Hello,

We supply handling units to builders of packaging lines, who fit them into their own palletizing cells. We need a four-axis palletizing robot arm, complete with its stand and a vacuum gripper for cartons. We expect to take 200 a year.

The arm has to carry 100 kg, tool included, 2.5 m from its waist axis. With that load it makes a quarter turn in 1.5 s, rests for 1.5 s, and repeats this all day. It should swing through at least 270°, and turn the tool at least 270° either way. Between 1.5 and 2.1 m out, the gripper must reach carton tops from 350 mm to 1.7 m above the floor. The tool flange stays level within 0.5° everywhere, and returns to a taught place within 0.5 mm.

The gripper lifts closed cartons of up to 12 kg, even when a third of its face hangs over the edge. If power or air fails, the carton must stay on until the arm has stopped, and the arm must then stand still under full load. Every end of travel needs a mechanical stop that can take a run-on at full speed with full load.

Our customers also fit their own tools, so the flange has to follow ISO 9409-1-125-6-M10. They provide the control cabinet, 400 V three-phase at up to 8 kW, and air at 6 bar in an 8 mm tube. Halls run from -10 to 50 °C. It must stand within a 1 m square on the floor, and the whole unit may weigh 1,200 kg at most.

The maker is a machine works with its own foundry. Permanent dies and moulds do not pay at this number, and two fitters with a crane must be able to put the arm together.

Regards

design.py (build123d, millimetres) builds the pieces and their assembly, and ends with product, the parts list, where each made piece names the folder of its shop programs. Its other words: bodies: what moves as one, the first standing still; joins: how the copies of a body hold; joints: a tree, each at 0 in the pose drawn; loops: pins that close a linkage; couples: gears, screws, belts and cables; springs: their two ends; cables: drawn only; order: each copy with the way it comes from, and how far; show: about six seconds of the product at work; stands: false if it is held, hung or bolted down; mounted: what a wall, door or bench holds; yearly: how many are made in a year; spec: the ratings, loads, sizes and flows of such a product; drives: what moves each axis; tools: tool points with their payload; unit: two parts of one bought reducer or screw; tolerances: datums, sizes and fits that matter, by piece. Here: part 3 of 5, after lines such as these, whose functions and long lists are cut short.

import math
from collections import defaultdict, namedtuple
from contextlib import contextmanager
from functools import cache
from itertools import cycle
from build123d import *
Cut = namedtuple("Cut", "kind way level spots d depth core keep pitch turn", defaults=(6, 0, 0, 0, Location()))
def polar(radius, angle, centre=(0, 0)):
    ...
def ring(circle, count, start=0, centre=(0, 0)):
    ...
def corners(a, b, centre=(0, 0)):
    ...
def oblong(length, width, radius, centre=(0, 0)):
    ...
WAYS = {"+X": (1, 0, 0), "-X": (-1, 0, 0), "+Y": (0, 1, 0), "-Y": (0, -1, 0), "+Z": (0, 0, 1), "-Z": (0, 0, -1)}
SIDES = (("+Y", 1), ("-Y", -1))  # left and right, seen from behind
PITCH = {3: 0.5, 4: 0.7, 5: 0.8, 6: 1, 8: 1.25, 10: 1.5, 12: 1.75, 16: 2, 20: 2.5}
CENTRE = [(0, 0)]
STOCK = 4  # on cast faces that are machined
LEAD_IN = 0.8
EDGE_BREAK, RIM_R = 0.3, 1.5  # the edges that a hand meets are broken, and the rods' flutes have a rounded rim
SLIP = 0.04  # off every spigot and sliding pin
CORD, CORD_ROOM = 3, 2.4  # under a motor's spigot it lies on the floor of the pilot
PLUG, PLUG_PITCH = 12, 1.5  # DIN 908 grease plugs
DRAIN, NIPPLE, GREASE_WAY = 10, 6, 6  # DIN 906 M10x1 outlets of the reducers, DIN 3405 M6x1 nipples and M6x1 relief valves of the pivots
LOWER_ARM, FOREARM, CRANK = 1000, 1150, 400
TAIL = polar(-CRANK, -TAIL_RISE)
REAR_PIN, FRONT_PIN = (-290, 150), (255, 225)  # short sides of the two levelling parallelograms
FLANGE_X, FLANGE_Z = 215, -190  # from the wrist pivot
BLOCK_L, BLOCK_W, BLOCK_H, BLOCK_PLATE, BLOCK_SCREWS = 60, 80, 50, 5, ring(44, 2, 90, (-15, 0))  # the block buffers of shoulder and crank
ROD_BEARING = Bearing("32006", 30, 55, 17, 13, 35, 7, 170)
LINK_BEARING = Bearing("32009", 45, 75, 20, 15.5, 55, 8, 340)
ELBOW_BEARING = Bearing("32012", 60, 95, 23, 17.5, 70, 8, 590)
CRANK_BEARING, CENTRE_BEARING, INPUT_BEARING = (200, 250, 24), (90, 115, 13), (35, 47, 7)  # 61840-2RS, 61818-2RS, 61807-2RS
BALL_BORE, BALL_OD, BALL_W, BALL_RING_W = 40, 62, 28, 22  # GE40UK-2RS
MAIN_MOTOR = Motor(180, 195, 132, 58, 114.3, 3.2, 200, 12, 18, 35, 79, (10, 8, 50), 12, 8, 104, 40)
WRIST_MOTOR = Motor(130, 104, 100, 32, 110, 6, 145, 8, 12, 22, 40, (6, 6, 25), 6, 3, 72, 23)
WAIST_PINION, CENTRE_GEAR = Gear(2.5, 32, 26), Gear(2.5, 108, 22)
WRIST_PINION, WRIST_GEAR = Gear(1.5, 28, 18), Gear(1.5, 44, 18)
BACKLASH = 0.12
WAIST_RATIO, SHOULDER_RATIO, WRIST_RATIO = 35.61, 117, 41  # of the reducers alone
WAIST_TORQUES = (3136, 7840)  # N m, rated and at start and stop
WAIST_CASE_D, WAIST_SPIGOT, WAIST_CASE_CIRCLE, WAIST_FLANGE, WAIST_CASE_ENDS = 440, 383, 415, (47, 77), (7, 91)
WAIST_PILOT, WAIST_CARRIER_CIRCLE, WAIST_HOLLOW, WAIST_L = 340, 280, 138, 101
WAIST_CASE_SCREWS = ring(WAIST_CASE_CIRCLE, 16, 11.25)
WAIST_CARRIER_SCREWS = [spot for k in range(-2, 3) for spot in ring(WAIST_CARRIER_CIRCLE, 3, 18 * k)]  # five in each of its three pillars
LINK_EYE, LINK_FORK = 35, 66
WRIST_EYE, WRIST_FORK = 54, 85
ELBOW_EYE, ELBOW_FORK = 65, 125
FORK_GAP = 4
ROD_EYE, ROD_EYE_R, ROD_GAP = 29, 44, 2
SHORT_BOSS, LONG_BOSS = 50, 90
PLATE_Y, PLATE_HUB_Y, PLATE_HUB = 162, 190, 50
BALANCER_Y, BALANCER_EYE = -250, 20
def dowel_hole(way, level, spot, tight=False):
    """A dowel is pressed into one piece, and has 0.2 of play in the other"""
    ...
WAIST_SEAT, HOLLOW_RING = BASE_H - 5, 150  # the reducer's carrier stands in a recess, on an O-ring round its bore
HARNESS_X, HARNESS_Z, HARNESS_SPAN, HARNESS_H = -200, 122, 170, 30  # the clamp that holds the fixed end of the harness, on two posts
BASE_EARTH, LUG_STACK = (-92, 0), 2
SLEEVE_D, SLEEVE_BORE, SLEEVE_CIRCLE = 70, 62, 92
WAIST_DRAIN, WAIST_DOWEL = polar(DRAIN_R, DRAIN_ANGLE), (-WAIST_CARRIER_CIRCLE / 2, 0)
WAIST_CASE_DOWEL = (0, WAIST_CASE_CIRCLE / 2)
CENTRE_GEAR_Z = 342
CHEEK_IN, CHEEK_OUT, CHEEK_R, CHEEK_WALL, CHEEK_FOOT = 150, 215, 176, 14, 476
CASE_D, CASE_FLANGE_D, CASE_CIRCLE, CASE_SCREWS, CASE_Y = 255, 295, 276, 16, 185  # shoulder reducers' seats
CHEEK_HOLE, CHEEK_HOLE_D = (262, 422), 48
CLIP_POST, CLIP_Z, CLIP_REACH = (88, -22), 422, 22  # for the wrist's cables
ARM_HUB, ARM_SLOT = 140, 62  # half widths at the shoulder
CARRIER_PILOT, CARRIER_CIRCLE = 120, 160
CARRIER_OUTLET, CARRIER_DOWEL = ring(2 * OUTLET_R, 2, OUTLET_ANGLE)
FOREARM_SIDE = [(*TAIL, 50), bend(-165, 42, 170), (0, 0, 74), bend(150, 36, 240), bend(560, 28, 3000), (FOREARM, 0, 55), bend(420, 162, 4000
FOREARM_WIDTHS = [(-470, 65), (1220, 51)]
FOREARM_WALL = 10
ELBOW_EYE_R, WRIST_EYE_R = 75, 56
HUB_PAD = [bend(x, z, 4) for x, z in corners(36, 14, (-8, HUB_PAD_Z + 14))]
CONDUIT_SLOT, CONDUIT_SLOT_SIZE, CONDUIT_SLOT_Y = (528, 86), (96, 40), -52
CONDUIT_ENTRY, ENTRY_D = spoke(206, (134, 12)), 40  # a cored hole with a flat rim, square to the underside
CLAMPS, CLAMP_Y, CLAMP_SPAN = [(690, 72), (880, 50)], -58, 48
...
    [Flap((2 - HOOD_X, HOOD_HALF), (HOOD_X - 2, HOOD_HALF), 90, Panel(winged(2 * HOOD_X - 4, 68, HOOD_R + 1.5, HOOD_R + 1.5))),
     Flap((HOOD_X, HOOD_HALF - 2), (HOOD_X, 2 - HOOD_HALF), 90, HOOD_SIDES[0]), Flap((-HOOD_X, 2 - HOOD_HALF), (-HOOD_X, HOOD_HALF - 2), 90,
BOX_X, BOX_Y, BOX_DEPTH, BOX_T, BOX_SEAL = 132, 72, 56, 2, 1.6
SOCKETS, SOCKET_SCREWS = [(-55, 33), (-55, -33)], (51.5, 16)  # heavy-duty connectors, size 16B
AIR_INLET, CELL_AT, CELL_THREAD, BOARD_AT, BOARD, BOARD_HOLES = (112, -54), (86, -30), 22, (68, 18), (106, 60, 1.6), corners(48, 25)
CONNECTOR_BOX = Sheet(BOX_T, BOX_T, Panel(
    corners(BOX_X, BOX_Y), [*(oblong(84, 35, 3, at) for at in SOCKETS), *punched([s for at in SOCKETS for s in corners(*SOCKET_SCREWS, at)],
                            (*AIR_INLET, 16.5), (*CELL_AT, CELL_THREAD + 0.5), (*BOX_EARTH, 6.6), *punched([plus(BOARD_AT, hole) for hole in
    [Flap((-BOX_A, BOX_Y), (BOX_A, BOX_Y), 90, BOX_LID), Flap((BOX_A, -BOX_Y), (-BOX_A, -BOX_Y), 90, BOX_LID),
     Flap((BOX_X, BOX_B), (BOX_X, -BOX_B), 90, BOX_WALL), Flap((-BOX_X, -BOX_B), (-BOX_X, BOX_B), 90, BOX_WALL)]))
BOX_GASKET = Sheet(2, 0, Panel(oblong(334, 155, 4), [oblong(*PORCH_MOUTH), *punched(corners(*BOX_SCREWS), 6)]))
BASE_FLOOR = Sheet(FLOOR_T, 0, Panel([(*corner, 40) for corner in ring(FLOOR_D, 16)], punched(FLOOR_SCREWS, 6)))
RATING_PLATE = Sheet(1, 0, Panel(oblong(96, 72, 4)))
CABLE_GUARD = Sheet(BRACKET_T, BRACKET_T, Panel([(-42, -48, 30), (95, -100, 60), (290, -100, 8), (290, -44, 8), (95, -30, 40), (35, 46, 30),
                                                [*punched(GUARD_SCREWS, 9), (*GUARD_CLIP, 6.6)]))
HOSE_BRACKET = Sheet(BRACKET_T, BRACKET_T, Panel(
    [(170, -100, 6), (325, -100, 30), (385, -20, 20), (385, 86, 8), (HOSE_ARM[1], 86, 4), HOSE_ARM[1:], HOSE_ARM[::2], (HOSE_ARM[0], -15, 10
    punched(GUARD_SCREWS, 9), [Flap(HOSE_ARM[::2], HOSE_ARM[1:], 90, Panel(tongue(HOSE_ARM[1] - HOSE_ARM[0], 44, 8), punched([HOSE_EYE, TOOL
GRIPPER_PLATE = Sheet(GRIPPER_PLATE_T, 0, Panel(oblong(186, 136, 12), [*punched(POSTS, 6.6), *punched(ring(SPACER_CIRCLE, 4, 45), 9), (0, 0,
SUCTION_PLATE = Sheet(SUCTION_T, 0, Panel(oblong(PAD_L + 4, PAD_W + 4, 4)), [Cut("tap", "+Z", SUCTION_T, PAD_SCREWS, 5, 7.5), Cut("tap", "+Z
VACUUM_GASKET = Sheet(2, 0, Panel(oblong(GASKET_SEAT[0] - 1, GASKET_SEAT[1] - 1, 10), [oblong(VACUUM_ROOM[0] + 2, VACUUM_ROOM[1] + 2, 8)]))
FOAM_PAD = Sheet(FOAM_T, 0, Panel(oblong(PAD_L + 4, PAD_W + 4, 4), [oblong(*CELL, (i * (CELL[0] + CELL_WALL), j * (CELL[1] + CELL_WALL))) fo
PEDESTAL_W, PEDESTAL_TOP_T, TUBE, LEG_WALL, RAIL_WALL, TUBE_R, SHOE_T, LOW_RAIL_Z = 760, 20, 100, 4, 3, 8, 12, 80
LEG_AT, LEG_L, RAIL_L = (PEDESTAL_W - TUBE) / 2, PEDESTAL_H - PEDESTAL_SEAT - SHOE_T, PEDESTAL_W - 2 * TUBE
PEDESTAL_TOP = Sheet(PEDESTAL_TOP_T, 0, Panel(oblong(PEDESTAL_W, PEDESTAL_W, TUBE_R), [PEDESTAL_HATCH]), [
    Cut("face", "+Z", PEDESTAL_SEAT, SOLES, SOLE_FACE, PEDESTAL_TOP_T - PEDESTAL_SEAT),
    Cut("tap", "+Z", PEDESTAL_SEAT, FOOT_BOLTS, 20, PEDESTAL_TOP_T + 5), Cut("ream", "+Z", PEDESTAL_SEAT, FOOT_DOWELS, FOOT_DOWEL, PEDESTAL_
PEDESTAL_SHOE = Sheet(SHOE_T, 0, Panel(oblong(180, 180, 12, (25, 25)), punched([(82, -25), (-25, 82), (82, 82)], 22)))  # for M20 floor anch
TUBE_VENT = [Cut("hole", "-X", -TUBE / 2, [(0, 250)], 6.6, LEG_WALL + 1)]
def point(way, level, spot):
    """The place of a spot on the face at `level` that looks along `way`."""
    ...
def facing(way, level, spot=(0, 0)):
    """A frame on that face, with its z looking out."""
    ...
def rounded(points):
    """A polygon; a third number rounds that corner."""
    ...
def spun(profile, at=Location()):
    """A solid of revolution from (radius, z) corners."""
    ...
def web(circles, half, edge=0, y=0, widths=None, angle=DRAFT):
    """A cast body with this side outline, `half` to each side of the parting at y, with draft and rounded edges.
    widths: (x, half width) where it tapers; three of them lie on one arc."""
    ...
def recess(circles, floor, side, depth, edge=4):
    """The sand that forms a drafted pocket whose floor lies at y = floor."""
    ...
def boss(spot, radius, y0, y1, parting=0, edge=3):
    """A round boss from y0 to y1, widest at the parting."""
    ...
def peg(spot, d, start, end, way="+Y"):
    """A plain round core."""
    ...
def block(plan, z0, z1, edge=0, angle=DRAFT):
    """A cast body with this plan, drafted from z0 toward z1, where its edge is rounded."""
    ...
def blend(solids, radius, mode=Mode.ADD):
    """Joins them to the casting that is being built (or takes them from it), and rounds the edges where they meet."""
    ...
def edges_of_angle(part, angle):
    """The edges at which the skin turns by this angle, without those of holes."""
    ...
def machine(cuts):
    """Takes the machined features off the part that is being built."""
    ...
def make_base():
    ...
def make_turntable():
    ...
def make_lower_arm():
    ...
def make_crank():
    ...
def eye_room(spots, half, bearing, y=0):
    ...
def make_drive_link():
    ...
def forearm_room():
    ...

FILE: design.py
@cache
def forearm_skin():
    with BuildPart() as skin:
        add(web(FOREARM_SIDE, ELBOW_EYE + 5, 14, widths=FOREARM_WIDTHS))
        add([boss((0, 0), ELBOW_EYE_R, -ELBOW_EYE - STOCK, ELBOW_EYE + STOCK), web(HUB_PAD, 14, 3)])
        add(boss((FOREARM, 0), WRIST_EYE_R, -WRIST_EYE - STOCK, WRIST_EYE + STOCK))
        add(boss(TAIL, 46, -LINK_FORK - STOCK, LINK_FORK + STOCK))
        add([boss(spot, 34, CLAMP_Y - STOCK, -48) for spot in CLAMPS])
    return skin.part


def make_forearm():
    with BuildPart() as forearm:
        add(forearm_skin())
        add(forearm_room(), mode=Mode.SUBTRACT)
        machine(FOREARM_CUTS)
    return forearm.part


@cache
def elbow_plate_skin():
    with BuildPart() as skin:
        add(web(PLATE_SIDE, PLATE_HALF, 6, PLATE_Y))
        add([recess(PLATE_POCKET, PLATE_Y + side * PLATE_WEB, side, PLATE_HALF - PLATE_WEB) for _, side in SIDES], mode=Mode.SUBTRACT)
        window = PLATE_HOLE_D / 2
        add(spun([(0, -20), (window + 2, -20), (window, 0), (window + 2, 20), (0, 20)], facing("+Y", PLATE_Y, PLATE_HOLE)), mode=Mode.SUBTRACT)
        add(boss((0, 0), 60, PLATE_HUB_Y - PLATE_HUB - STOCK, PLATE_HUB_Y + PLATE_HUB + STOCK, PLATE_Y))
        add(boss(FRONT_PIN, 39, FRONT_BOSS_Y - STOCK, FRONT_BOSS_Y + SHORT_BOSS + STOCK, PLATE_Y))
        add(boss(REAR_PIN, 39, REAR_BOSS_Y - LONG_BOSS - STOCK, REAR_BOSS_Y + STOCK, PLATE_Y))
    return skin.part


def elbow_plate_room():
    return eye_room(CENTRE, PLATE_HUB, LINK_BEARING, PLATE_HUB_Y)


def make_elbow_plate():
    with BuildPart() as plate:
        add(elbow_plate_skin())
        add(elbow_plate_room(), mode=Mode.SUBTRACT)
        machine(PLATE_CUTS)
    return plate.part


@cache
def rod_skin(length):
    """A levelling rod of I section between two eyes."""
    neck, off = 75, ROD_DEPTH + ROD_NECK_R
    side_view = [(0, 0, ROD_EYE_R - 1), (neck, -off, -ROD_NECK_R), (length - neck, -off, -ROD_NECK_R),
                 (length, 0, ROD_EYE_R - 1), (length - neck, off, -ROD_NECK_R), (neck, off, -ROD_NECK_R)]
    flute = [(neck, 0, ROD_DEPTH - 10), (length - neck, 0, ROD_DEPTH - 10)]
    with BuildPart() as skin:
        add(web(side_view, ROD_HALF, 4))
        blend([recess(flute, side * ROD_WEB, side, ROD_HALF - ROD_WEB) for _, side in SIDES], RIM_R, Mode.SUBTRACT)
        add([boss((x, 0), ROD_EYE_R, -ROD_EYE - STOCK, ROD_EYE + STOCK) for x in (0, length)])
    return skin.part


def rod_room(length):
    return eye_room([(0, 0), (length, 0)], ROD_EYE, ROD_BEARING)


def make_front_rod():
    with BuildPart() as rod:
        add(rod_skin(FOREARM))
        add(rod_room(FOREARM), mode=Mode.SUBTRACT)
        machine(FRONT_ROD_CUTS)
    return rod.part


def make_rear_rod():
    with BuildPart() as rod:
        add(rod_skin(LOWER_ARM))
        add(rod_room(LOWER_ARM), mode=Mode.SUBTRACT)
        machine(REAR_ROD_CUTS)
    return rod.part


def wrist_gear_room():
    """For the spur gears"""
    return [peg(FLANGE_AXIS, 80, -120, WRIST_ROOF, "+Z"), peg(WRIST_MOTOR_AT, 52, -93, -24, "+Z")]


@cache
def wrist_housing_casting():
    with BuildPart() as fork:
        add(web(WRIST_BEAM, WRIST_FORK - 1, 8))
        blend(boss((0, 0), 48, -WRIST_FORK - STOCK, WRIST_FORK + STOCK, edge=0), 3)
        add(web(WRIST_THROAT, WRIST_EYE + FORK_GAP, 4), mode=Mode.SUBTRACT)
    with BuildPart() as horn:
        add(web(HORN_SIDE, HORN_HALF, 7, HORN_MID).cut(web(HORN_WINDOW, HORN_HALF + 1, 0, HORN_MID, angle=-8)))
        blend(boss(FRONT_PIN, 40, HORN_Y - SHORT_BOSS - STOCK, HORN_Y + STOCK, HORN_MID), 4)
    with BuildPart() as housing:
        add(spun(WRIST_BOWL, Pos(*FLANGE_AXIS) * Rot(0, 0, 180)))
        # the bowl's wall shields the motor in front, and is open to the right and to the rear
        add(block([(90, -140), (340, -140), (340, -30), (290, -30), (290, 20, 8), (240, 20), (240, 120), (90, 120)], WRIST_MOTOR_Z - 3, 60, angle=0), mode=Mode.SUBTRACT)
        blend(block(oblong(WRIST_PAD, WRIST_PAD + 1, 24, WRIST_MOTOR_AT), WRIST_MOTOR_Z + STOCK, -98, 6), 3)
        add(fork.part)
        add(horn.part)
        add([web(WRIST_GAP, WRIST_EYE + FORK_GAP, 4), peg((0, 0), LINK_BEARING.collar - 2 * STOCK, -100, 100)], mode=Mode.SUBTRACT)
        for root in WRIST_ROOTS:
            fillet(housing.edges().sort_by_distance(root)[0], 3)
        add(wrist_gear_room(), mode=Mode.SUBTRACT)
    return housing.part


def make_wrist_housing():
    with BuildPart() as housing:
        add(wrist_housing_casting())
        machine(WRIST_CUTS)
    return housing.part


def ball_room():
    return [peg((0, 0), 48, -50, 50)]


@cache
def balancer_head_skin():
    with BuildPart() as skin:
        add(spun(HEAD_DISC))
        Box(2 * CAN_D, HEAD_FLATS, 2 * CAN_D, mode=Mode.INTERSECT)
        add(web(HEAD_LUG, BALANCER_EYE + STOCK, 5))
    return skin.part


def make_balancer_head():
    with BuildPart() as head:
        add(balancer_head_skin())
        add(ball_room(), mode=Mode.SUBTRACT)
        machine(HEAD_CUTS)
    return head.part


def balancer_eye_skin():
    return web(EYE_SIDE, BALANCER_EYE + STOCK, 6)


def make_balancer_eye():
    with BuildPart() as eye:
        add(balancer_eye_skin())
        add(ball_room(), mode=Mode.SUBTRACT)
        machine(EYE_CUTS)
    return eye.part


# ================================================================ turned pieces
def lathe_profile(piece):
    """The half section as (radius, z), anticlockwise, with its square outer corners chamfered."""
    inside = piece.inside or [(0, piece.outside[0][1]), (0, piece.outside[-1][1])]
    points = [Vector(d / 2, z) for d, z in [*piece.outside, *reversed(inside)]]
    profile = []
    for before, here, after in zip(points[-1:] + points, points, points[1:] + points[:1]):
        come, go = here - before, after - here
        size = min(LEAD_IN, 0.4 * come.length, 0.4 * go.length)
        square = here.X > 0 and come.normalized().cross(go.normalized()).Z > 0.9
        profile += [here - come.normalized() * size, here + go.normalized() * size] if square else [here]
    return [(p.X, p.Y) for p in profile]


def turned(piece):
    with BuildPart() as part:
        with BuildSketch(Plane.XZ):
            Polygon(*lathe_profile(piece), align=None)
        revolve(axis=Axis.Z)
        machine(piece.cuts)
    return part.part


def make_link_pin():
    return turned(LINK_PIN)


def make_wrist_pin():
    return turned(WRIST_PIN)


def make_pivot_cap():
    return turned(PIVOT_CAP)


def make_short_rod_pin():
    return turned(SHORT_ROD_PIN)


def make_long_rod_pin():
    return turned(LONG_ROD_PIN)


def make_foot_pin():
    return turned(FOOT_PIN)


def make_rod_cover():
    return turned(ROD_COVER)


def make_plate_cover():
    return turned(PLATE_COVER)


def make_rod_washer():
    return turned(ROD_WASHER)


def make_plate_washer():
    return turned(PLATE_WASHER)


def make_elbow_shaft():
    return turned(ELBOW_SHAFT)


def make_elbow_keeper():
    return turned(ELBOW_KEEPER)


def make_elbow_sleeve():
    return turned(ELBOW_SLEEVE)


def make_ball_cap():
    return turned(BALL_CAP)


def make_anchor_pin():
    return turned(ANCHOR_PIN)


def make_motor_seat():
    return turned(MOTOR_SEAT)


def make_crank_sleeve():
    return turned(CRANK_SLEEVE)


def make_cable_sleeve():
    return turned(CABLE_SLEEVE)


def make_stop_pin():
    return turned(STOP_PIN)


def make_gear_plate():
    return turned(GEAR_PLATE)


def make_tool_flange():
    return turned(TOOL_FLANGE)


def make_end_cap():
    return turned(END_CAP)


def make_piston():
    return turned(PISTON)


def make_tool_spacer():
    return turned(TOOL_SPACER)


# ================================================================ gears
def gear_outline(gear):
    """Involute teeth of 20 degrees, one of them on +x."""
    pitch, slope = gear.module * gear.teeth / 2, math.radians(20)
    base, root, tip = pitch * math.cos(slope), pitch - 1.25 * gear.module, pitch + gear.module

    def flank(radius, middle, side):
        roll = math.acos(min(base / radius, 1))
        half = (math.pi * gear.module / 2 - BACKLASH) / (2 * pitch) + math.tan(slope) - slope - math.tan(roll) + roll
        return polar(radius, middle + side * math.degrees(half))

    step = 360 / gear.teeth
    with BuildSketch(mode=Mode.PRIVATE) as sketch:
        with BuildLine() as tooth:
            for side in (-1, 1):
                ThreePointArc(*[flank(r, 0, side) for r in (max(base, root), pitch, tip)])
                if base > root:
                    Line(flank(root, 0, side), flank(base, 0, side))
            RadiusArc(flank(tip, 0, -1), flank(tip, 0, 1), -tip)
            RadiusArc(flank(root, 0, 1), flank(root, step, -1), -root)
        make_face([edge.rotate(Axis.Z, k * step) for k in range(gear.teeth) for edge in tooth.edges()])
    return sketch.sketch.face()


def keyway_top(motor):
    """From the axis to the top of a hub's keyway, DIN 6885."""
    return motor.shaft / 2 + {10: 3.3, 6: 2.8}[motor.key[0]]


def geared(blank, gear, motor=None):
    with BuildPart() as wheel:
        add(turned(blank._replace(outside=[(d + 0.1 if d == tip_d(gear) else d, z) for d, z in blank.outside])))
        extrude(gear_outline(gear), 150, both=True, mode=Mode.INTERSECT)
        if motor:
            Box(keyway_top(motor), motor.key[0], 300, align=(Align.MIN, Align.CENTER, Align.CENTER), mode=Mode.SUBTRACT)
    return wheel.part


def make_centre_gear():
    return geared(CENTRE_GEAR_BLANK, CENTRE_GEAR)


def make_waist_pinion():
    return geared(WAIST_PINION_BLANK, WAIST_PINION, MAIN_MOTOR)


def make_wrist_pinion():
    return geared(WRIST_PINION_BLANK, WRIST_PINION, WRIST_MOTOR)


def make_wrist_gear():
    return geared(WRIST_GEAR_BLANK, WRIST_GEAR, WRIST_MOTOR)


# ================================================================ sheet and plate
def panel_face(panel):
    with BuildSketch(mode=Mode.PRIVATE) as sketch:
        add(rounded(panel.outline))
        for hole in panel.holes:
            if isinstance(hole, list):
                add(rounded(hole), mode=Mode.SUBTRACT)
            else:
                with Locations(hole[:2]):
                    Circle(hole[2] / 2, mode=Mode.SUBTRACT)
    return sketch.sketch.face()


def flap_edge(flap):
    return Pos(*flap.start) * Rot(0, 0, math.degrees(math.atan2(flap.end[1] - flap.start[1], flap.end[0] - flap.start[0])))


def cut_rim(part, thickness):
    """The edges that the laser leaves along the outline, on both sides of the sheet."""
    return [edge for edge in edges_of_angle(part, 90) if not math.isclose(edge.length, thickness)]

def folded(sheet, brushed=False):
    def fold(panel, at):
        extrude(at * panel_face(panel), sheet.thickness, dir=at.z_axis.direction)
        for flap in panel.flaps:
            edge = at * flap_edge(flap)
            middle = Pos(0, 0, sheet.thickness + sheet.radius if flap.angle > 0 else -sheet.radius)
            hinge = (edge * middle).x_axis
            section = Plane.XZ * rounded(tongue(math.dist(flap.start, flap.end), sheet.thickness))
            revolve(edge * section, hinge if flap.angle > 0 else -hinge, abs(flap.angle))
            fold(flap.panel, edge * middle * Rot(flap.angle, 0, 0) * middle.inverse())

    with BuildPart() as part:
        fold(sheet.panel, Location())
        if brushed:
            chamfer(cut_rim(part.part, sheet.thickness), EDGE_BREAK)
        machine(sheet.cuts)
    return part.part


def make_motor_hood():
    return folded(MOTOR_HOOD)


def make_fan_guard():
    return folded(FAN_GUARD)


def make_connector_box():
    """The outer edges of the end walls and their ears are broken; the others lie in the seams or on the gasket."""
    with BuildPart() as box:
        add(folded(CONNECTOR_BOX))
        chamfer([edge for edge in cut_rim(box.part, BOX_T) if abs(edge.center().X) > BOX_X + 1.5 * BOX_T and 4 * BOX_T < edge.center().Z < BOX_DEPTH - 0.75 * BOX_T], EDGE_BREAK)
    return box.part


def make_box_gasket():
    return folded(BOX_GASKET)


def make_base_floor():
    return folded(BASE_FLOOR)


def make_rating_plate():
    return folded(RATING_PLATE)


def make_cable_guard():
    return folded(CABLE_GUARD, brushed=True)


def make_hose_bracket():
    return folded(HOSE_BRACKET, brushed=True)


def make_gripper_plate():
    return folded(GRIPPER_PLATE)


def make_suction_plate():
    return folded(SUCTION_PLATE)


def make_vacuum_gasket():
    return folded(VACUUM_GASKET)


def make_foam_pad():
    return folded(FOAM_PAD)


def brushed_plate(sheet):
    with BuildPart() as part:
        extrude(panel_face(sheet.panel), sheet.thickness, dir=WAYS["+Z"])
        chamfer(part.faces().filter_by(Plane.XY).edges(), EDGE_BREAK)
        machine(sheet.cuts)
    return part.part


def make_pedestal_top():
    return brushed_plate(PEDESTAL_TOP)


def make_pedestal_shoe():
    return brushed_plate(PEDESTAL_SHOE)


# ================================================================ lengths of stock, springs and the board
def square_tube(length, wall):
    with BuildPart() as tube:
        with BuildSketch():
            RectangleRounded(TUBE, TUBE, TUBE_R)
            RectangleRounded(TUBE - 2 * wall, TUBE - 2 * wall, TUBE_R - wall, mode=Mode.SUBTRACT)
        extrude(amount=length)
        chamfer([edge for end in tube.faces().filter_by(Plane.XY) for edge in end.outer_wire().edges()], EDGE_BREAK)
        machine(TUBE_VENT)
    return tube.part


def round_stock(d, length, bore=0, cuts=()):
    with BuildPart() as bar:
        with BuildSketch():
            Circle(d / 2)
            if bore:
                Circle(bore / 2, mode=Mode.SUBTRACT)
        extrude(amount=length)
        machine(cuts)
    return bar.part


def end_taps(length, size, depth):
    return [Cut("tap", "-Z", 0, CENTRE, size, depth), Cut("tap", "+Z", length, CENTRE, size, depth)]


ROD_TAPS, POST_TAPS = end_taps(ROD_L, 16, 32), end_taps(POST_L, 6, 14)
GUIDE_TAPS = [Cut("tap", "+Z", GUIDE_L, GUIDE_SCREWS, 5, 16)]


def make_pedestal_leg():
    return square_tube(LEG_L, LEG_WALL)


def make_pedestal_rail():
    return square_tube(RAIL_L, RAIL_WALL)


def make_balancer_tube():
    with BuildPart() as tube:
        add(round_stock(CAN_D, CAN_L, CAN_BORE, CAN_CUTS))
        chamfer(tube.edges().filter_by(GeomType.CIRCLE).group_by(SortBy.RADIUS)[-1], EDGE_BREAK)
    return tube.part


def make_spring_guide():
    return round_stock(SPRING_GUIDE, GUIDE_L, SPRING_GUIDE - 2 * GUIDE_WALL, GUIDE_TAPS)


def make_balancer_rod():
    return round_stock(ROD_D, ROD_L, 0, ROD_TAPS)


def make_gripper_post():
    return round_stock(POST_D, POST_L, 0, POST_TAPS)


def make_outer_spring():
    return round_stock(OUTER_SPRING.outer, SPRING_L, OUTER_SPRING.outer - 2 * OUTER_SPRING.wire)


def make_inner_spring():
    return round_stock(INNER_SPRING.outer, SPRING_L, INNER_SPRING.outer - 2 * INNER_SPRING.wire)


def make_vacuum_box():
    with BuildPart() as box:
        with BuildSketch():
            Rectangle(PAD_L, PAD_W)
        extrude(amount=VACUUM_BOX_H)
        machine(VACUUM_BOX_CUTS)
    return box.part


def make_battery_board():
    """Shares out the four encoders' lines, and keeps their turn counts while the power is off"""
    with BuildPart() as board:
        with BuildSketch():
            Rectangle(*BOARD[:2])
            with Locations(*BOARD_HOLES):
                Circle(1.6, mode=Mode.SUBTRACT)
        extrude(amount=BOARD[2])
    return board.part


# ================================================================ bought parts
# Standard parts have their catalogue sizes; the lengths of the motors and the lengths and bolt circles of the reducers are estimates
UP, DOWN = (Align.CENTER, Align.CENTER, Align.MIN), (Align.CENTER, Align.CENTER, Align.MAX)
CAP_HEAD = {3: (5.5, 2.5), 4: (7, 3), 5: (8.5, 4), 6: (10, 5), 8: (13, 6), 10: (16, 8), 12: (18, 10), 16: (24, 14)}  # ISO 4762: head, key


def screw(standard, size, length):
    r, (head, key) = size / 2, CAP_HEAD[size]
    crown, top = {"ISO4762": ([(r, 0), (head / 2, 0), (head / 2, 0.9 * size), (0.45 * head, size)], size),
                  "ISO7380": ([(r, 0), (0.95 * size, 0), (0.95 * size, 0.1 * size), (0.75 * size, 0.36 * size), (0.42 * size, 0.55 * size)], 0.55 * size),
                  "ISO10642": ([(r, -0.62 * size), (1.12 * size, 0)], 0)}[standard]
    with BuildPart() as part:
        with BuildSketch(Plane.XZ):
            Polygon((0, -length), (r - 0.5, -length), (r, 0.5 - length), *crown, (0, top), align=None)
        revolve(axis=Axis.Z)
        with BuildSketch(Plane.XY.offset(top)):
            RegularPolygon((key if standard == "ISO4762" else 0.6 * size) / 2, 6, major_radius=False)
        extrude(amount=-0.45 * size, mode=Mode.SUBTRACT)
    return part.part


def stud(size, length):
    with BuildPart() as part:
        Cylinder(size / 2, length, align=DOWN)
    return part.part


def nut(size, flats, height):
    with BuildPart() as part:
        with BuildSketch():
            RegularPolygon(flats / 2, 6, major_radius=False)
            Circle(size / 2, mode=Mode.SUBTRACT)
        extrude(amount=height)
    return part.part


def o_ring(bore, cord=CORD):
    with BuildPart() as part:
        Torus((bore + cord) / 2, cord / 2)
    return part.part


def raceway(bearing, z):
    return bearing.od / 2 - 2 - 0.25 * (bearing.cup - z)


def taper_cup(bearing):
    """The outer ring, with its back on z = 0."""
    return spun([(raceway(bearing, 0), 0), (bearing.od / 2, 0, 1), (bearing.od / 2, bearing.cup), (raceway(bearing, bearing.cup), bearing.cup)])


def taper_cone(bearing):
    """The inner ring; its rollers are drawn as one band"""
    r, rib, top = bearing.bore / 2, bearing.bore / 2 + 6, bearing.cup - 0.5
    return spun([(r, 0), (r + 3, 0), (r + 3, 2), (raceway(bearing, 2) - 0.03, 2), (raceway(bearing, top) - 0.03, top), (rib, top + 1), (rib, bearing.width), (r, bearing.width, 1)])


def lip_seal(shaft, od, width):
    """Its air side lies on z = 0."""
    r, out = (shaft - SLIP) / 2, od / 2
    return spun([(r + 2, 0), (out - 0.6, 0), (out, 0.8), (out, width), (out - 3, width), (out - 3, 2.2), (r + 2.8, 2.2), (r + 2.8, 0.95 * width),
                 (r + 1.8, 0.95 * width), (r, 0.72 * width), (r, 0.62 * width)])


def ball_bearing_ring(size, outer):
    """Its balls are drawn as one band on the inner ring"""
    bore, od, width = size
    mid, low, high, lip = (bore + od) / 2, width / 4, width * 3 / 4, width / 12
    land, crown = mid - 0.2 * (od - bore), mid + 0.24 * (od - bore)
    if outer:  # with a lip seal at each side
        return turned(Turned(steps(0, (od, width)), steps(0, (land + 0.1, lip), (mid, low), (crown + 0.06, high), (mid, width - lip), (land + 0.1, width))))
    return turned(Turned(steps(0, (land, low + 0.03), (crown, high - 0.03), (land, width)), steps(0, (bore, width))))


def ball_joint_ring(outer):
    with BuildPart() as part:
        if outer:
            Cylinder(BALL_OD / 2, BALL_RING_W)
            Sphere(26.53, mode=Mode.SUBTRACT)
        else:
            Sphere(26.5)
            Cylinder(BALL_OD / 2, BALL_W, mode=Mode.INTERSECT)
            Hole(BALL_BORE / 2)
    return part.part


def parallel_key(motor, edge=0):
    width, height, length = motor.key
    with BuildPart(mode=Mode.PRIVATE) as key:
        with BuildSketch():
            SlotOverall(length, width)
        extrude(amount=height)
        if edge:
            chamfer(key.faces().sort_by(Axis.Z)[0].edges() + key.faces().sort_by(Axis.Z)[-1].edges(), edge)
    return key.part


def key_place(motor, z=None):
    return Pos(keyway_top(motor) - 0.3 - motor.key[1], 0, 4 + motor.key[2] / 2 - motor.shaft_l if z is None else z) * Rot(0, 90, 0)


def motor_bays(motor):
    """From and to along the shaft: stator, brake, encoder."""
    return (motor.flange + 6, 0.68 * motor.length), (0.72 * motor.length, motor.length - 12), (motor.length + 4, motor.length + motor.cap_h - 10)


def socket_threads(motor):
    """The power and encoder sockets, which look toward -y."""
    return [Cut("tap", "-Y", -motor.frame / 2 - 10, [(0, 0.78 * motor.length)], motor.socket, 9, pitch=1),
            Cut("tap", "-Y", -motor.cap_d / 2 - 14, [(0, motor.length + motor.cap_h / 2)], 17, 9, pitch=1)]


def plug_outlet(thread):
    return (max(36, thread + 4), 0, max(12, thread / 2 - 4))


def motor_plug(thread):
    reach, _, height = plug_outlet(thread)
    with BuildPart() as plug:
        Cylinder(thread / 2 + 3, 2 * height - 1, align=UP)
        fillet(plug.edges().sort_by(Axis.Z)[-1], 2)
        Cylinder(thread / 2, 7, align=DOWN)
        with Locations(facing("+X", 0, (0, height))):
            Cylinder(min(thread / 2 - 3, 12), reach, align=UP)
    return plug.part


HOOD_TAPS = [Cut("tap", way, WAYS[way][0] * MAIN_MOTOR.frame / 2, [(HOOD_SCREW_Y, z) for z in HOOD_SCREW_Z], 5, 10) for way in ("+X", "-X")]
SIDE_HOOD_TAPS = [Cut("tap", way, side * MAIN_MOTOR.frame / 2, [(-HOOD_SCREW_Y, z) for z in HOOD_SCREW_Z], 5, 10) for way, side in SIDES]  # for a hood beside the sockets


def motor_housing(motor, cuts=()):
    """Its face lies on z = 0, and the shaft points down."""
    (stator, _), (_, brake_end), (encoder, encoder_end) = motor_bays(motor)
    screws = ring(motor.circle, 4, 45)
    with BuildPart() as housing:
        with BuildSketch(Plane.XY.offset(motor.flange)):
            RectangleRounded(motor.frame, motor.frame, 8)
            with PolarLocations(motor.circle / 2 + 20, 4, 45):
                SlotCenterToCenter(40, 2 * motor.screw + 2, mode=Mode.SUBTRACT)
        extrude(amount=motor.length - motor.flange)
        with BuildSketch():
            RectangleRounded(motor.frame, motor.frame, 14)
            with Locations(*screws):
                Circle(0.56 * motor.screw, mode=Mode.SUBTRACT)
        extrude(amount=motor.flange)
        with Locations((0, 0, motor.length)):
            Cylinder(motor.cap_d / 2, motor.cap_h, align=UP)
        fillet(housing.edges().sort_by(Axis.Z)[-1], 8)
        for z in motor_bays(motor)[0]:  # the seams at both ends of the stator's frame
            with BuildSketch(Plane.XY.offset(z)):
                Rectangle(motor.frame + 2, motor.frame + 2)
                RectangleRounded(motor.frame - 2, motor.frame - 2, 7, mode=Mode.SUBTRACT)
            extrude(amount=-1.5, mode=Mode.SUBTRACT)
        with BuildSketch(Plane.XY.offset(motor.length)):  # the heads of the end shield's screws
            with Locations(*corners(0.42 * motor.frame, 0.24 * motor.frame)):
                Circle(motor.screw / 2 - 1)
                RegularPolygon(motor.screw / 4, 6, mode=Mode.SUBTRACT)
        extrude(amount=2)
        Cylinder((motor.spigot - SLIP) / 2, motor.spigot_h, align=DOWN)
        for socket in socket_threads(motor):
            with Locations(facing(socket.way, socket.level, socket.spots[0])):
                Cylinder(socket.d / 2 + 4, 18, align=DOWN)
        rooms = steps(-10, (70, SHAFT_SHOULDER + 2), (motor.shaft + 8.06, stator), (0.9 * motor.frame, brake_end), (motor.shaft + 0.06, encoder), (motor.cap_d - 24, encoder_end))
        add(spun([(0, -10), *((d / 2, z) for d, z in rooms), (0, encoder_end)]), mode=Mode.SUBTRACT)
        machine(cuts)
    return housing.part


def shaft_tap(motor):
    return [Cut("tap", "-Z", -motor.shaft_l, CENTRE, motor.end_screw, 2 * motor.end_screw + 6)]


def motor_rotor(motor):
    (start, end), _, (_, tail) = motor_bays(motor)
    with BuildPart() as rotor:
        add(turned(Turned(steps(-motor.shaft_l, (motor.shaft - 0.02, SHAFT_SHOULDER), (motor.shaft + 8, start + 0.1), (motor.rotor, end), (motor.shaft + 16, 0.72 * motor.length - 0.1),
                                (motor.shaft, motor.length), (12, tail - 4)), (), shaft_tap(motor))))
        add(key_place(motor) * parallel_key(motor), mode=Mode.SUBTRACT)
    return rotor.part


def motor_inside(motor, bay):
    start, end = motor_bays(motor)[bay]
    d, bore = ((0.9 * motor.frame, motor.rotor + 1.6), (0.9 * motor.frame, motor.shaft + 0.6), (motor.cap_d - 24, 12.6))[bay]
    return turned(Turned(steps(start, (d, end)), steps(start, (bore, end))))


WAIST_RACE, WAIST_SUN, WAIST_INPUT_TOP = 364, 160, CENTRE_GEAR_Z - WAIST_SEAT
WAIST_CASE = Turned(steps(WAIST_CASE_ENDS[0], (WAIST_SPIGOT, WAIST_FLANGE[0]), (WAIST_CASE_D, WAIST_FLANGE[1]), (WAIST_SPIGOT - SLIP, WAIST_CASE_ENDS[1])),
                    steps(WAIST_CASE_ENDS[0], (WAIST_PILOT + 0.1, 17), (WAIST_RACE + 0.1, 35), (WAIST_PILOT + 0.1, 67), (WAIST_RACE + 0.1, 85), (WAIST_PILOT + 0.1, WAIST_CASE_ENDS[1])),
                    [Cut("hole", "+Z", WAIST_FLANGE[1], WAIST_CASE_SCREWS, 13.5, 31), dowel_hole("+Z", WAIST_FLANGE[1], WAIST_CASE_DOWEL, True)])
WAIST_CARRIER = Turned(steps(0, (WAIST_PILOT - SLIP, 17.05), (WAIST_RACE, 34.95), (WAIST_PILOT, 67.05), (WAIST_RACE, 84.95), (WAIST_PILOT, WAIST_L)),
                       steps(0, (WAIST_HOLLOW, 59), (WAIST_SUN + 0.1, 71), (WAIST_SUN + 12.1, 87), (WAIST_SUN + 0.1, WAIST_L)),
                       [Cut("tap", "-Z", 0, WAIST_CARRIER_SCREWS, 16, 30), Cut("hole", "-Z", 0, [WAIST_DRAIN], GREASE_WAY, WAIST_L), dowel_hole("-Z", 0, WAIST_DOWEL, True)])
WAIST_INPUT = Turned(steps(60, (WAIST_SUN, 71.05), (WAIST_SUN + 12, 86.95), (WAIST_SUN, WAIST_INPUT_TOP), (CENTRE_GEAR_BORE - SLIP, WAIST_INPUT_TOP + 7)),
                     steps(60, (WAIST_HOLLOW, WAIST_INPUT_TOP - 12), (WAIST_BORE, WAIST_INPUT_TOP + 7)), [Cut("tap", "+Z", WAIST_INPUT_TOP, ring(CENTRE_GEAR_CIRCLE, 8), 6, 12)])
MOTOR_FACE, CARRIER_HEADS = CHEEK_OUT + MOTOR_SEAT_H - ARM_HUB, 76
SHOULDER_CASE = Turned(steps(8, (CASE_D - SLIP, CASE_Y - ARM_HUB), (CASE_FLANGE_D, CHEEK_OUT - ARM_HUB), (CASE_SPIGOT - SLIP, 106)),
                       steps(8, (200.1, 18), (224.1, 36), (200.1, 76), (216.1, 94), (200.1, 106)),
                       [Cut("hole", "+Z", CHEEK_OUT - ARM_HUB, ring(CASE_CIRCLE, CASE_SCREWS, 11.25), 11, 31), dowel_hole("-Z", CASE_Y - ARM_HUB, (0, CASE_CIRCLE / 2), True)])
SHOULDER_CARRIER = Turned(steps(-6, (CARRIER_PILOT - SLIP, 0), (200, 18.05), (224, 35.95), (200, 76.05), (216, 93.95), (200, 104)), steps(-6, (0, 38), (36.4, 64), (60, 104)),
                          [Cut("bore", "+Z", 104, ring(CARRIER_CIRCLE, 8), 26, 104 - CARRIER_HEADS), Cut("hole", "+Z", CARRIER_HEADS, ring(CARRIER_CIRCLE, 8), 17.5, CARRIER_HEADS),
                           Cut("hole", "-Z", 0, [CARRIER_OUTLET], GREASE_WAY, 104), dowel_hole("-Z", 0, CARRIER_DOWEL, True)])
INPUT_FLOOR = -MAIN_MOTOR.shaft_l - 10
SHOULDER_INPUT = Turned(steps(42 - MOTOR_FACE, (36, 66 - MOTOR_FACE), (INPUT_HUB - SLIP, SHAFT_SHOULDER - 1)),
                        steps(42 - MOTOR_FACE, (20, INPUT_FLOOR), (13.5, -MAIN_MOTOR.shaft_l), (MAIN_MOTOR.shaft, SHAFT_SHOULDER - 1)))
OUTPUT_Z = FLANGE_Z + TOOL_FLANGE_T
WRIST_CASE_H, WRIST_GEAR_Z = WRIST_FLOOR - OUTPUT_Z, WRIST_MOTOR_Z + WRIST_TEETH_Z - OUTPUT_Z
WRIST_HEADS = WRIST_CASE_H - 27
WRIST_CASE = Turned(steps(3, (WRIST_CASE_D, WRIST_CASE_H), (WRIST_SPIGOT - SLIP, WRIST_CASE_H + 9)), steps(3, (116.1, 12), (126.1, 24), (110.1, 50), (122.1, 62), (110.1, WRIST_CASE_H + 9)),
                    [Cut("bore", "-Z", 3, ring(WRIST_CASE_CIRCLE, 8, 22.5), 14, WRIST_HEADS - 3), Cut("hole", "-Z", WRIST_HEADS, ring(WRIST_CASE_CIRCLE, 8, 22.5), 9, 28),
                     dowel_hole("+Z", WRIST_CASE_H, (WRIST_CASE_CIRCLE / 2, 0), True)])
WRIST_CARRIER = Turned(steps(-5, (OUTPUT_PILOT - SLIP, 0), (116, 12.05), (126, 23.95), (110, 50.05), (122, 61.95), (110, WRIST_CASE_H + 7)),
                       steps(-5, (0, 40), (30.6, WRIST_CASE_H + 7)),
                       [Cut("tap", "-Z", 0, ring(OUTPUT_CIRCLE, 6, 15), 8, 16), Cut("hole", "-Z", 0, [OUTPUT_OUTLET], GREASE_WAY, WRIST_CASE_H + 7), dowel_hole("-Z", 0, OUTPUT_DOWEL, True)])
WRIST_INPUT_TOP = WRIST_GEAR_Z + WRIST_GEAR.width - 1
WRIST_INPUT = Turned(steps(42, (30, WRIST_GEAR_Z - WRIST_GEAR_HUB), (WRIST_MOTOR.shaft - 0.02, WRIST_INPUT_TOP)), (), [Cut("tap", "+Z", WRIST_INPUT_TOP, CENTRE, 6, 18)])
WRIST_INPUT_KEY = key_place(WRIST_MOTOR, WRIST_INPUT_TOP - 15)


def shoulder_input_gear():
    with BuildPart() as gear:
        add(turned(SHOULDER_INPUT))
        with Locations((0, 0, -MAIN_MOTOR.shaft_l)):
            Box(keyway_top(MAIN_MOTOR), MAIN_MOTOR.key[0], MAIN_MOTOR.shaft_l, align=(Align.MIN, Align.CENTER, Align.MIN), mode=Mode.SUBTRACT)
    return gear.part


def wrist_input_shaft():
    with BuildPart() as shaft:
        add(turned(WRIST_INPUT))
        add(WRIST_INPUT_KEY * parallel_key(WRIST_MOTOR), mode=Mode.SUBTRACT)
    return shaft.part


SOCKET_H, SOCKET_TAPS = 28, [Cut("tap", "-Z", 0, corners(*SOCKET_SCREWS), 5, 10)]
PLUG_H, PLUG_OUTLET = 62, (78, 0, 38)
CLAMP_H, CLAMP_EAR, CONDUIT_D, CONDUIT_BORE, CONDUIT_RUN = 22, 6, 28.5, 23, (-66, 222)
CLIP_BORE = 20  # rubber that squeezes the wrist's four leads, 21 across together
CLIP_AXIS = (-CLIP_REACH, CLIP_BORE / 2 + 2.5)
EJECTOR_INLET, EJECTOR_PLUG = (30, 0, 20), (36, 0, 48)
TOOL_SOCKET_L, CELL_HOLDER_L = 50, 58
Lead = namedtuple("Lead", "d sleeve row")  # diameter, its angle in the waist's sleeve, and its place in the base's clamp
POWER_LEADS = [Lead(15, -85, -62), Lead(15, -39, -43), Lead(15, 78, -9), Lead(11, 172, -26)]
ENCODER_LEADS = [Lead(8, -122, 18), Lead(8, -2, 30), Lead(8, 40, 42), Lead(8, 204, 54)]
TOOL_LEAD, AIR_LEAD = Lead(7, 143, 6), Lead(8, 116, 66)
MOTOR_HOLES, WAIST_MOTOR_HOLES = [(8, 9, 15), (11, -5, 8)], [(-9, -8, 15), (-8, 9, 8)]  # in the cheeks' grommets: forward, up, diameter
PLATE_HOLES = [(5, 0, AIR_LEAD.d), (-5, 0, TOOL_LEAD.d)]


def fan():
    with BuildPart() as part:
        with BuildSketch():
            RectangleRounded(FAN_SIZE, FAN_SIZE, 4)
            Circle(43, mode=Mode.SUBTRACT)
            Circle(18)
            with PolarLocations(30, 7):
                Rectangle(32, 3, rotation=25)
        extrude(amount=FAN_T)
        with Locations(*FAN_SCREWS):
            Hole(4.3 / 2)
    return part.part


def panel_socket():
    with BuildPart() as socket:
        extrude(rounded(oblong(114, 44, 4)), 10)
        extrude(rounded(oblong(93, 44, 4)), SOCKET_H)
        extrude(rounded(oblong(78, 30, 2)), SOCKET_H + 12)
        extrude(rounded(oblong(80, 33, 3)), -10)
        machine(SOCKET_TAPS)
    return socket.part


def cable_plug():
    with BuildPart() as plug:
        add(block(oblong(94, 44, 6), 0, PLUG_H, 5, angle=0))
        with Locations(facing("+X", PLUG_OUTLET[0], PLUG_OUTLET[1:])):
            Cylinder(17, 36, align=DOWN)
        extrude(rounded(oblong(78, 30, 2)), 13, mode=Mode.SUBTRACT)
    return plug.part


def bulkhead_fitting():
    with BuildPart() as fitting:
        add(nut(8, 19, 8))
        Cylinder(8, 36)
        Hole(4)
    return fitting.part


def conduit_clamp():
    with BuildPart() as clamp:
        with BuildSketch():
            SlotCenterToCenter(CLAMP_SPAN, 26, rotation=90)
        extrude(amount=CLAMP_EAR)
        with BuildSketch(Plane.YZ):
            with Locations((0, CLAMP_H)):
                Circle(18)
                Rectangle(36, CLAMP_H, align=(Align.CENTER, Align.MAX))
                Circle(CONDUIT_D / 2, mode=Mode.SUBTRACT)
        extrude(amount=18, both=True)
        with Locations(*ring(CLAMP_SPAN, 2, 90)):
            Hole(3.3)
    return clamp.part


def cable_clip():
    """A rubber-lined P-clip; its screw is on the z axis, and the cables run along x."""
    with BuildPart() as clip:
        with BuildSketch(Plane.YZ):
            Polygon((9, 0), (9, 2), (-CLIP_REACH, 2), (-CLIP_REACH, 0), align=None)
            with Locations(CLIP_AXIS):
                Circle(CLIP_BORE / 2 + 2)
                Circle(CLIP_BORE / 2, mode=Mode.SUBTRACT)
        extrude(amount=10, both=True)
        Hole(3.3)
    return clip.part


def conduit():
    start, end = CONDUIT_RUN
    ribs = [(d, z + rise) for z in range(start, end, 8) for d, rise in ((CONDUIT_D, 5), (CONDUIT_D - 3, 8))]
    return spun([(d / 2, z) for d, z in [(CONDUIT_BORE, start), *steps(start, *ribs), (CONDUIT_BORE, end)]])


def harness_clamp():
    """It hangs below z = 0, with a rubber-lined hole for each lead; its two halves are drawn as one"""
    with BuildPart() as clamp:
        Box(24, HARNESS_SPAN + 20, HARNESS_H, align=DOWN)
        with BuildSketch(Plane.YZ):
            for lead in (*POWER_LEADS, *ENCODER_LEADS, TOOL_LEAD, AIR_LEAD):
                with Locations((lead.row, -HARNESS_H / 2)):
                    Circle(lead.d / 2)
        extrude(amount=12, both=True, mode=Mode.SUBTRACT)
        with Locations(*ring(HARNESS_SPAN, 2, 90)):
            Hole(3.3)
    return clamp.part


def grommet(length, width, wall, holes=()):
    """For a round hole or a slot; the middle of the wall lies on z = 0. With `holes` it is shut, and grips a lead in each."""
    layers = [(0, -wall / 2, wall, Mode.ADD), (5, wall / 2, 2, Mode.ADD), (2, -wall / 2, -2, Mode.ADD), *([] if holes else [(-8, -wall, 2 * wall, Mode.SUBTRACT)])]
    with BuildPart() as part:
        for more, z, height, mode in layers:
            with BuildSketch(Plane.XY.offset(z)):
                SlotOverall(length + more, width + more) if length > width else Circle((width + more) / 2)
            extrude(amount=height, mode=mode)
        for x, y, d in holes:
            with Locations((x, y)):
                Hole(d / 2)
    return part.part


def bushing(d, bore, length):
    """It lines a hole below z = 0, and has a rounded lip above."""
    return spun([(bore / 2, -length), (d / 2 - 0.8, -length), (d / 2, 1.5 - length), (d / 2, 0), (d / 2 + 3, 0), (d / 2 + 3, 4, 1), (bore / 2, 4, 3.5)])


def tool_socket():
    """With the plugs of both its leads."""
    with BuildPart() as socket:
        add(nut(8, 19, 8))
        Cylinder(8, 36)
        Cylinder(7, 2 * TOOL_SOCKET_L)
    return socket.part


def cell_holder():
    with BuildPart() as holder:
        add(turned(Turned(steps(-CELL_HOLDER_L, (CELL_THREAD - 3, -12), (CELL_THREAD, 0), (27, 3), (23, 11)))))
        with Locations((0, 0, 11)):
            Box(16, 2.5, 4, mode=Mode.SUBTRACT)
    return holder.part


LUG_END = (26, 0, 2.8)


def ring_terminal():
    with BuildPart() as lug:
        with BuildSketch():
            Circle(6)
            Rectangle(15, 4, align=(Align.MIN, Align.CENTER))
            Circle(3.2, mode=Mode.SUBTRACT)
        extrude(amount=1)
        with Locations(facing("+X", LUG_END[0], LUG_END[1:])):
            Cylinder(3.3, 13, align=DOWN)
            Cylinder(2, 10, align=DOWN, mode=Mode.SUBTRACT)
    return lug.part

def lock_nut(size, flats, height, collar):
    with BuildPart() as part:
        add(nut(size, flats, height))
        Cylinder(0.45 * flats, collar, align=UP)
        Hole(size / 2)
    return part.part


def ejector():
    with BuildPart() as part:
        extrude(rounded(oblong(90, 32, 5)), 3)
        add(block(oblong(60, 32, 4), 0, 34, 3, angle=0))
        add(block(oblong(50, 28, 3, (-4, 0)), 34, 62, 2, angle=0))  # valves and vacuum switch
        with Locations(facing("+X", EJECTOR_PLUG[0], EJECTOR_PLUG[1:])):
            Cylinder(7, 16, align=DOWN)
        Cylinder((EJECTOR_SPIGOT - 0.2) / 2, 8, align=DOWN)
        Cylinder(5, 48, mode=Mode.SUBTRACT)
        with Locations(facing("+X", 0, EJECTOR_INLET[1:])):
            Cylinder(4, 70, mode=Mode.SUBTRACT)
        with Locations(*EJECTOR_SCREWS):
            Hole(2.75)
    return part.part


def eye_bolt():
    with BuildPart() as bolt:
        add(spun([(0, -27), (7, -27), (8, -26), (8, 0), (17.5, 0), (17.5, 5.4), (4, 12), (0, 12)]))
        with Locations(Location((0, 0, 30.5), (90, 0, 0))):
            Torus(24.5, 7)
    return bolt.part


def buffer(d, height, thread):
    return spun([(0, -14), (thread / 2, -14), (thread / 2, 0), (d / 2, 0), (d / 2, height, 4), (0, height)])


def block_buffer():
    """Its screws bear on the steel plate that it is cast on."""
    with BuildPart() as part:
        add(block(oblong(BLOCK_L, BLOCK_W, 5), 0, BLOCK_H, 3, angle=0))
        with Locations(*[(*spot, BLOCK_H) for spot in BLOCK_SCREWS]):
            CounterBoreHole(4.5, 7, BLOCK_H - BLOCK_PLATE)
    return part.part


def small_valve(thread, length, flats, height):
    """A screw-in ball valve; its ball is left out"""
    with BuildPart() as valve:
        Cylinder(thread / 2, length, align=DOWN)
        with BuildSketch():
            RegularPolygon(flats / 2, 6, major_radius=False)
        extrude(amount=height)
        Hole(thread / 4)
    return valve.part


def drain_plug():
    with BuildPart() as plug:
        Cylinder(DRAIN / 2, 8, align=DOWN)
        with BuildSketch():
            RegularPolygon(2.5, 6, major_radius=False)
        extrude(amount=-4, mode=Mode.SUBTRACT)
    return plug.part


def grease_nipple():
    with BuildPart() as nipple:
        Cylinder(NIPPLE / 2, 6, align=DOWN)
        with BuildSketch():
            RegularPolygon(3.5, 6, major_radius=False)
        extrude(amount=3)
        with Locations((0, 0, 3)):
            Cone(1, 2.5, 1.5, align=DOWN, mode=Mode.SUBTRACT)
    return nipple.part


def grease_plug():
    with BuildPart() as plug:
        Cylinder(PLUG / 2, 12, align=DOWN)
        Cylinder(8.5, 3, align=UP)
        with BuildSketch(Plane.XY.offset(3)):
            RegularPolygon(3, 6, major_radius=False)
        extrude(amount=-7, mode=Mode.SUBTRACT)
    return plug.part


# ================================================================ list of pieces
PIECES, SHAPES = {}, {}
YELLOW, BLACK, RED, BLACKENED = "#f0cb0a paint", "black paint", "#c81e28 paint", "blackened steel"
IRON, ALLOY, C45, MILD, GEAR_STEEL, ALUMINIUM = "ductile iron", "alloy steel 42CrMo4", "steel C45", "mild steel S235", "case-hardening steel 16MnCr5", "aluminium 6061-T6"


def made(material, finish, *makers):
    for maker in makers:
        folder = maker.__name__.removeprefix("make_")
        name = folder.replace("_", " ").capitalize()
        PIECES[name], SHAPES[name] = {"folder": folder, "material": material, "finish": finish}, maker


def bought(name, sold_as, maker, finish=None, material=None, grams=None, taps=(), male=None):
    """taps: its tapped holes; male: (diameter, pitch, length) of a thread below z = 0."""
    threads = [{"male": False, "d": cut.d, "pitch": cut.pitch or PITCH[cut.d], "from": point(cut.way, cut.level, spot), "to": point(cut.way, cut.level - sum(WAYS[cut.way]) * cut.depth, spot)}
               for cut in taps if cut.kind == "tap" for spot in cut.spots]
    threads += [{"male": True, "d": male[0], "pitch": male[1], "from": [0, 0, 0], "to": [0, 0, -male[2]]}] if male else []
    entry = {"bought": sold_as, "finish": finish, "material": material, "grams": grams, "threads": threads}
    PIECES[name], SHAPES[name] = {key: value for key, value in entry.items() if value}, maker


made(IRON, YELLOW, make_base, make_turntable, make_lower_arm, make_crank, make_drive_link, make_elbow_plate, make_front_rod, make_rear_rod)
made("aluminium A356", YELLOW, make_forearm, make_wrist_housing)  # temper T6
made(IRON, BLACK, make_balancer_head, make_balancer_eye)
made(ALLOY, BLACKENED, make_link_pin, make_wrist_pin, make_short_rod_pin, make_long_rod_pin, make_foot_pin, make_anchor_pin, make_elbow_shaft, make_elbow_sleeve, make_pivot_cap)
made(C45, BLACKENED, make_rod_cover, make_plate_cover, make_rod_washer, make_plate_washer, make_elbow_keeper, make_ball_cap, make_crank_sleeve, make_cable_sleeve,
     make_tool_flange, make_end_cap)
made("structural steel S355", BLACKENED, make_stop_pin)
made(IRON, BLACKENED, make_piston)
made(ALUMINIUM, YELLOW, make_motor_seat)
made(GEAR_STEEL, "ground steel", make_centre_gear, make_waist_pinion, make_wrist_pinion, make_wrist_gear)
made("hardened shaft steel", "chrome", make_balancer_rod)
made("spring steel", BLACKENED, make_outer_spring, make_inner_spring)
made(MILD, BLACK, make_pedestal_top, make_pedestal_leg, make_pedestal_rail, make_pedestal_shoe, make_balancer_tube, make_cable_guard)
made("steel DC01", RED, make_motor_hood)
made("steel DC01", BLACK, make_connector_box, make_fan_guard, make_base_floor)
made(MILD, YELLOW, make_hose_bracket)
made("acetal (POM)", "white plastic", make_spring_guide)
made("rubber NBR", "black rubber", make_vacuum_gasket, make_box_gasket)
made(ALUMINIUM, "aluminium", make_tool_spacer, make_gripper_plate, make_suction_plate, make_rating_plate, make_gear_plate)
made(ALUMINIUM, "black anodised aluminium", make_vacuum_box)
made("stainless steel 304", "stainless steel", make_gripper_post)
made("foam", "black foam", make_foam_pad)
made("FR4", "green plastic", make_battery_board)

for use, size in (("Rod", ROD_BEARING), ("Link", LINK_BEARING), ("Elbow", ELBOW_BEARING)):
    sold = f"taper roller bearing {size.name}, {size.bore} x {size.od} x {size.width}"
    bought(f"{use} bearing outer ring", sold, lambda b=size: taper_cup(b), "ground steel", "bearing steel 100Cr6", round(size.grams / 3))
    bought(f"{use} bearing inner ring", sold, lambda b=size: taper_cone(b), "ground steel", "bearing steel 100Cr6", round(size.grams * 2 / 3))
    bought(f"{use} seal", f"rotary shaft seal {size.collar} x {size.od} x {size.seal}, type A, nbr", lambda b=size: lip_seal(b.collar, b.od, b.seal), "black rubber", "rubber", size.od // 2)
bought("Input seal", "rotary shaft seal 50 x 72 x 8, type A, fkm", lambda: lip_seal(INPUT_HUB, 72, 8), "black rubber", "rubber", 37)
bought("Sleeve seal", "rotary shaft seal 70 x 90 x 10, type A, nbr", lambda: lip_seal(SLEEVE_D, 90, 10), "black rubber", "rubber", 60)
for part, outer in (("outer", True), ("inner", False)):
    for use, number, size, grams in (("Crank", 61840, CRANK_BEARING, 1350), ("Centre gear", 61818, CENTRE_BEARING, 140), ("Wrist gear", 61807, INPUT_BEARING, 15)):
        bought(f"{use} bearing {part} ring", "sealed thin section ball bearing {}-2RS C3, {} x {} x {}, greased for life".format(number, *size),
               lambda b=size, o=outer: ball_bearing_ring(b, o), "ground steel", "bearing steel 100Cr6", grams)
    bought(f"Spherical bearing {part} ring", "spherical plain bearing GE40UK-2RS, 40 x 62 x 28, PTFE-lined, maintenance-free", lambda o=outer: ball_joint_ring(o), BLACKENED, "bearing steel 100Cr6", 160)

for use, motor, sold, grams, taps in (
        ("Main", MAIN_MOTOR, "AC servo motor, 180 frame, 400 V 5.5 kW, 26 N m (72 peak), 3000 rpm top, with 24 V brake 44 N m and multi-turn absolute encoder", (8000, 9500, 6000, 2300, 200, 30), HOOD_TAPS + SIDE_HOOD_TAPS + socket_threads(MAIN_MOTOR)),
        ("Wrist", WRIST_MOTOR, "AC servo motor, 130 frame, 400 V 1.5 kW, 4.8 N m (14 peak), 3500 rpm top, with 24 V brake 8 N m and multi-turn absolute encoder", (1900, 2300, 1300, 700, 150, 6.7), socket_threads(WRIST_MOTOR))):
    bought(f"{use} motor housing", sold, lambda m=motor, t=taps: motor_housing(m, t), BLACK, "aluminium", grams[0], taps)
    bought(f"{use} motor stator", sold, lambda m=motor: motor_inside(m, 0), "copper", "steel", grams[1])
    bought(f"{use} motor rotor", sold, lambda m=motor: motor_rotor(m), "ground steel", "steel", grams[2], shaft_tap(motor))
    bought(f"{use} motor brake", sold, lambda m=motor: motor_inside(m, 1), "zinc steel", "steel", grams[3])
    bought(f"{use} motor encoder", sold, lambda m=motor: motor_inside(m, 2), "green plastic", "PBT-GF30", grams[4])
    bought(f"{use} key", "parallel key DIN6885 A {} x {} x {}, steel C45".format(*motor.key), lambda m=motor: parallel_key(m, m.key[0] / 20), "bright steel", C45, grams[5])

for use, sold, parts in (
        ("Waist", f"hollow cycloidal reducer RV-320C, ratio {WAIST_RATIO}, {WAIST_TORQUES[0]} N m ({WAIST_TORQUES[1]} peak), with seal and main bearings for a tilting moment of 20.58 kN m",
         (("case", WAIST_CASE, 21000), ("carrier", WAIST_CARRIER, 58500), ("input shaft", WAIST_INPUT, 4000))),
        ("Shoulder", f"cycloidal reducer RV-380N, ratio {SHOULDER_RATIO}, 3724 N m (9310 peak), with main bearings and seal",
         (("case", SHOULDER_CASE, 17000), ("carrier", SHOULDER_CARRIER, 26000), ("input gear", SHOULDER_INPUT, 800))),
        ("Wrist", f"cycloidal reducer of the RV-42N class, ratio {WRIST_RATIO}, 412 N m (1029 peak), with main bearings and seal",
         (("case", WRIST_CASE, 3200), ("carrier", WRIST_CARRIER, 3400), ("input shaft", WRIST_INPUT, 350)))):
    for part, form, grams in parts:
        keyed = {id(SHOULDER_INPUT): shoulder_input_gear, id(WRIST_INPUT): wrist_input_shaft}
        bought(f"{use} reducer {part}", sold, keyed.get(id(form), lambda f=form: turned(f)), BLACKENED if part == "case" else "ground steel", "steel", grams, form.cuts)

bought("Main power plug", "angled M40 power plug, keyed, 4 + 4 poles, 630 V 70 A", lambda: motor_plug(40), "black plastic", "zinc", 340, male=(40, 1, 7))
bought("Power plug", "angled M23 power plug, keyed, 4 + 4 poles, 630 V 30 A", lambda: motor_plug(23), "black plastic", "zinc", 110, male=(23, 1, 7))
bought("Encoder plug", "angled M17 signal plug, keyed, 8 poles, 60 V 3 A", lambda: motor_plug(17), "black plastic", "zinc", 55, male=(17, 1, 7))
bought("Fan", "axial fan 92 x 92 x 25, 24 V 4 W, ribbed corners for through screws", fan, "black plastic", "PBT-GF30", 95)
CONNECTOR_SET = "heavy-duty connector set 16B: bulkhead housing and latching side-entry hood, keyed inserts, 500 V 40 A"
bought("Panel socket", CONNECTOR_SET, panel_socket, "grey paint", "aluminium", 210, SOCKET_TAPS)
bought("Cable plug", CONNECTOR_SET, cable_plug, "grey paint", "aluminium", 290)
bought("Bulkhead fitting", "push-in bulkhead fitting, 8 mm tube, M16x1", bulkhead_fitting, "nickel", "brass", 30, male=(16, 1, 18))
bought("Bulkhead nut", "lock nut M16x1, nickel-plated brass", lambda: nut(16, 19, 4), "nickel", "brass", 4)
PIECES["Bulkhead nut"]["threads"] = [{"male": False, "d": 16, "pitch": 1, "from": [0, 0, 0], "to": [0, 0, 4]}]
bought("Tool socket", "M12 bulkhead coupler with two plugs, keyed, 12 poles, 30 V 1.5 A, M16x1", tool_socket, "nickel", "brass", 60, male=(16, 1, 18))
bought("Battery holder", "sealed panel battery holder M22x1 with screw cap, and lithium cell ER14505 3.6 V 2.4 Ah", cell_holder, "black plastic", "PA6", 38, male=(CELL_THREAD, 1, 12))
bought("Holder nut", "lock nut M22x1, nickel-plated brass", lambda: nut(CELL_THREAD, 26, 4), "nickel", "brass", 7, [Cut("tap", "+Z", 4, CENTRE, CELL_THREAD, 4, pitch=1)])
bought("Conduit", "corrugated conduit NW23, 28.5 outside, polyamide", conduit, "black plastic", "PA6", 40)
bought("Conduit clamp", "conduit clamp for NW23, two screws, polyamide", conduit_clamp, "black plastic", "PA6", 35)
bought("Harness clamp", "split strain relief clamp, polyamide, with rubber inserts for ten leads", harness_clamp, "black plastic", "PA6", 130)
bought("Sleeve bushing", "cable bushing with rounded lip for a 62 mm bore, polyamide", lambda: bushing(SLEEVE_BORE, SLEEVE_BORE - 5, 12), "black plastic", "PA6", 10)
bought("Entry grommet", "split rubber strain relief grommet for a 40 mm hole and a 21 mm bundle", lambda: bushing(ENTRY_D, CLIP_BORE, 24), "black rubber", "rubber", 32)
bought("Cable clip", "rubber-lined P-clip DIN3016, 20 x 20, for M6", cable_clip, "zinc steel", "steel", 28)
for name, holes in (("Left", [(x, -z, d) for x, z, d in MOTOR_HOLES]), ("Right", MOTOR_HOLES + WAIST_MOTOR_HOLES)):
    bought(f"{name} cheek grommet", f"split rubber strain relief grommet for a 48 mm hole, 18 mm wall, {len(holes)} leads",
           lambda h=holes: grommet(CHEEK_HOLE_D, CHEEK_HOLE_D, CHEEK_WALL + STOCK, h), "black rubber", "rubber", 40)
bought("Plate grommet", "split rubber strain relief grommet for a 28 mm hole, 8 mm wall, 2 leads", lambda: grommet(PLATE_GROMMET_D, PLATE_GROMMET_D, GRIPPER_PLATE_T, PLATE_HOLES),
       "black rubber", "rubber", 8)
bought("Forearm grommet", "split oval rubber grommet for a slot 96 x 40, 10 mm wall", lambda: grommet(*CONDUIT_SLOT_SIZE, FOREARM_WALL), "black rubber", "rubber", 17)
bought("Guide bush", "flanged bronze bush with graphite plugs, self-lubricating, 30 x 38 x 50", lambda: turned(GUIDE_BUSH), "bronze", "bronze", 200)
bought("Guide band", "piston guide band, bronze-filled PTFE strip 10 x 1.5, cut to length", lambda: round_stock(CAN_BORE - 0.1, BAND_W - 0.2, CAN_BORE - 2 * BAND_T), "brown plastic", "PTFE", 17)
PIECES["Guide band"]["flexible"] = True
bought("Bonded seal", "bonded seal M12, 12.7 x 18 x 1.5, nitrile, 400 bar", lambda: round_stock(18, 1.5, 12.7), "zinc steel", "steel")
bought("Earth terminal", "crimp ring terminal M6, yellow, 4-6 mm2", ring_terminal, "tin", "copper, tinned", 2)
bought("Toothed washer", "serrated lock washer DIN6798 A 6.4", lambda: round_stock(11, LUG_STACK - 1, 6.4), "zinc steel", "spring steel")
bought("Lock nut M4", "ISO10511 M4", lambda: lock_nut(4, 7, 3.2, 5), "zinc steel")
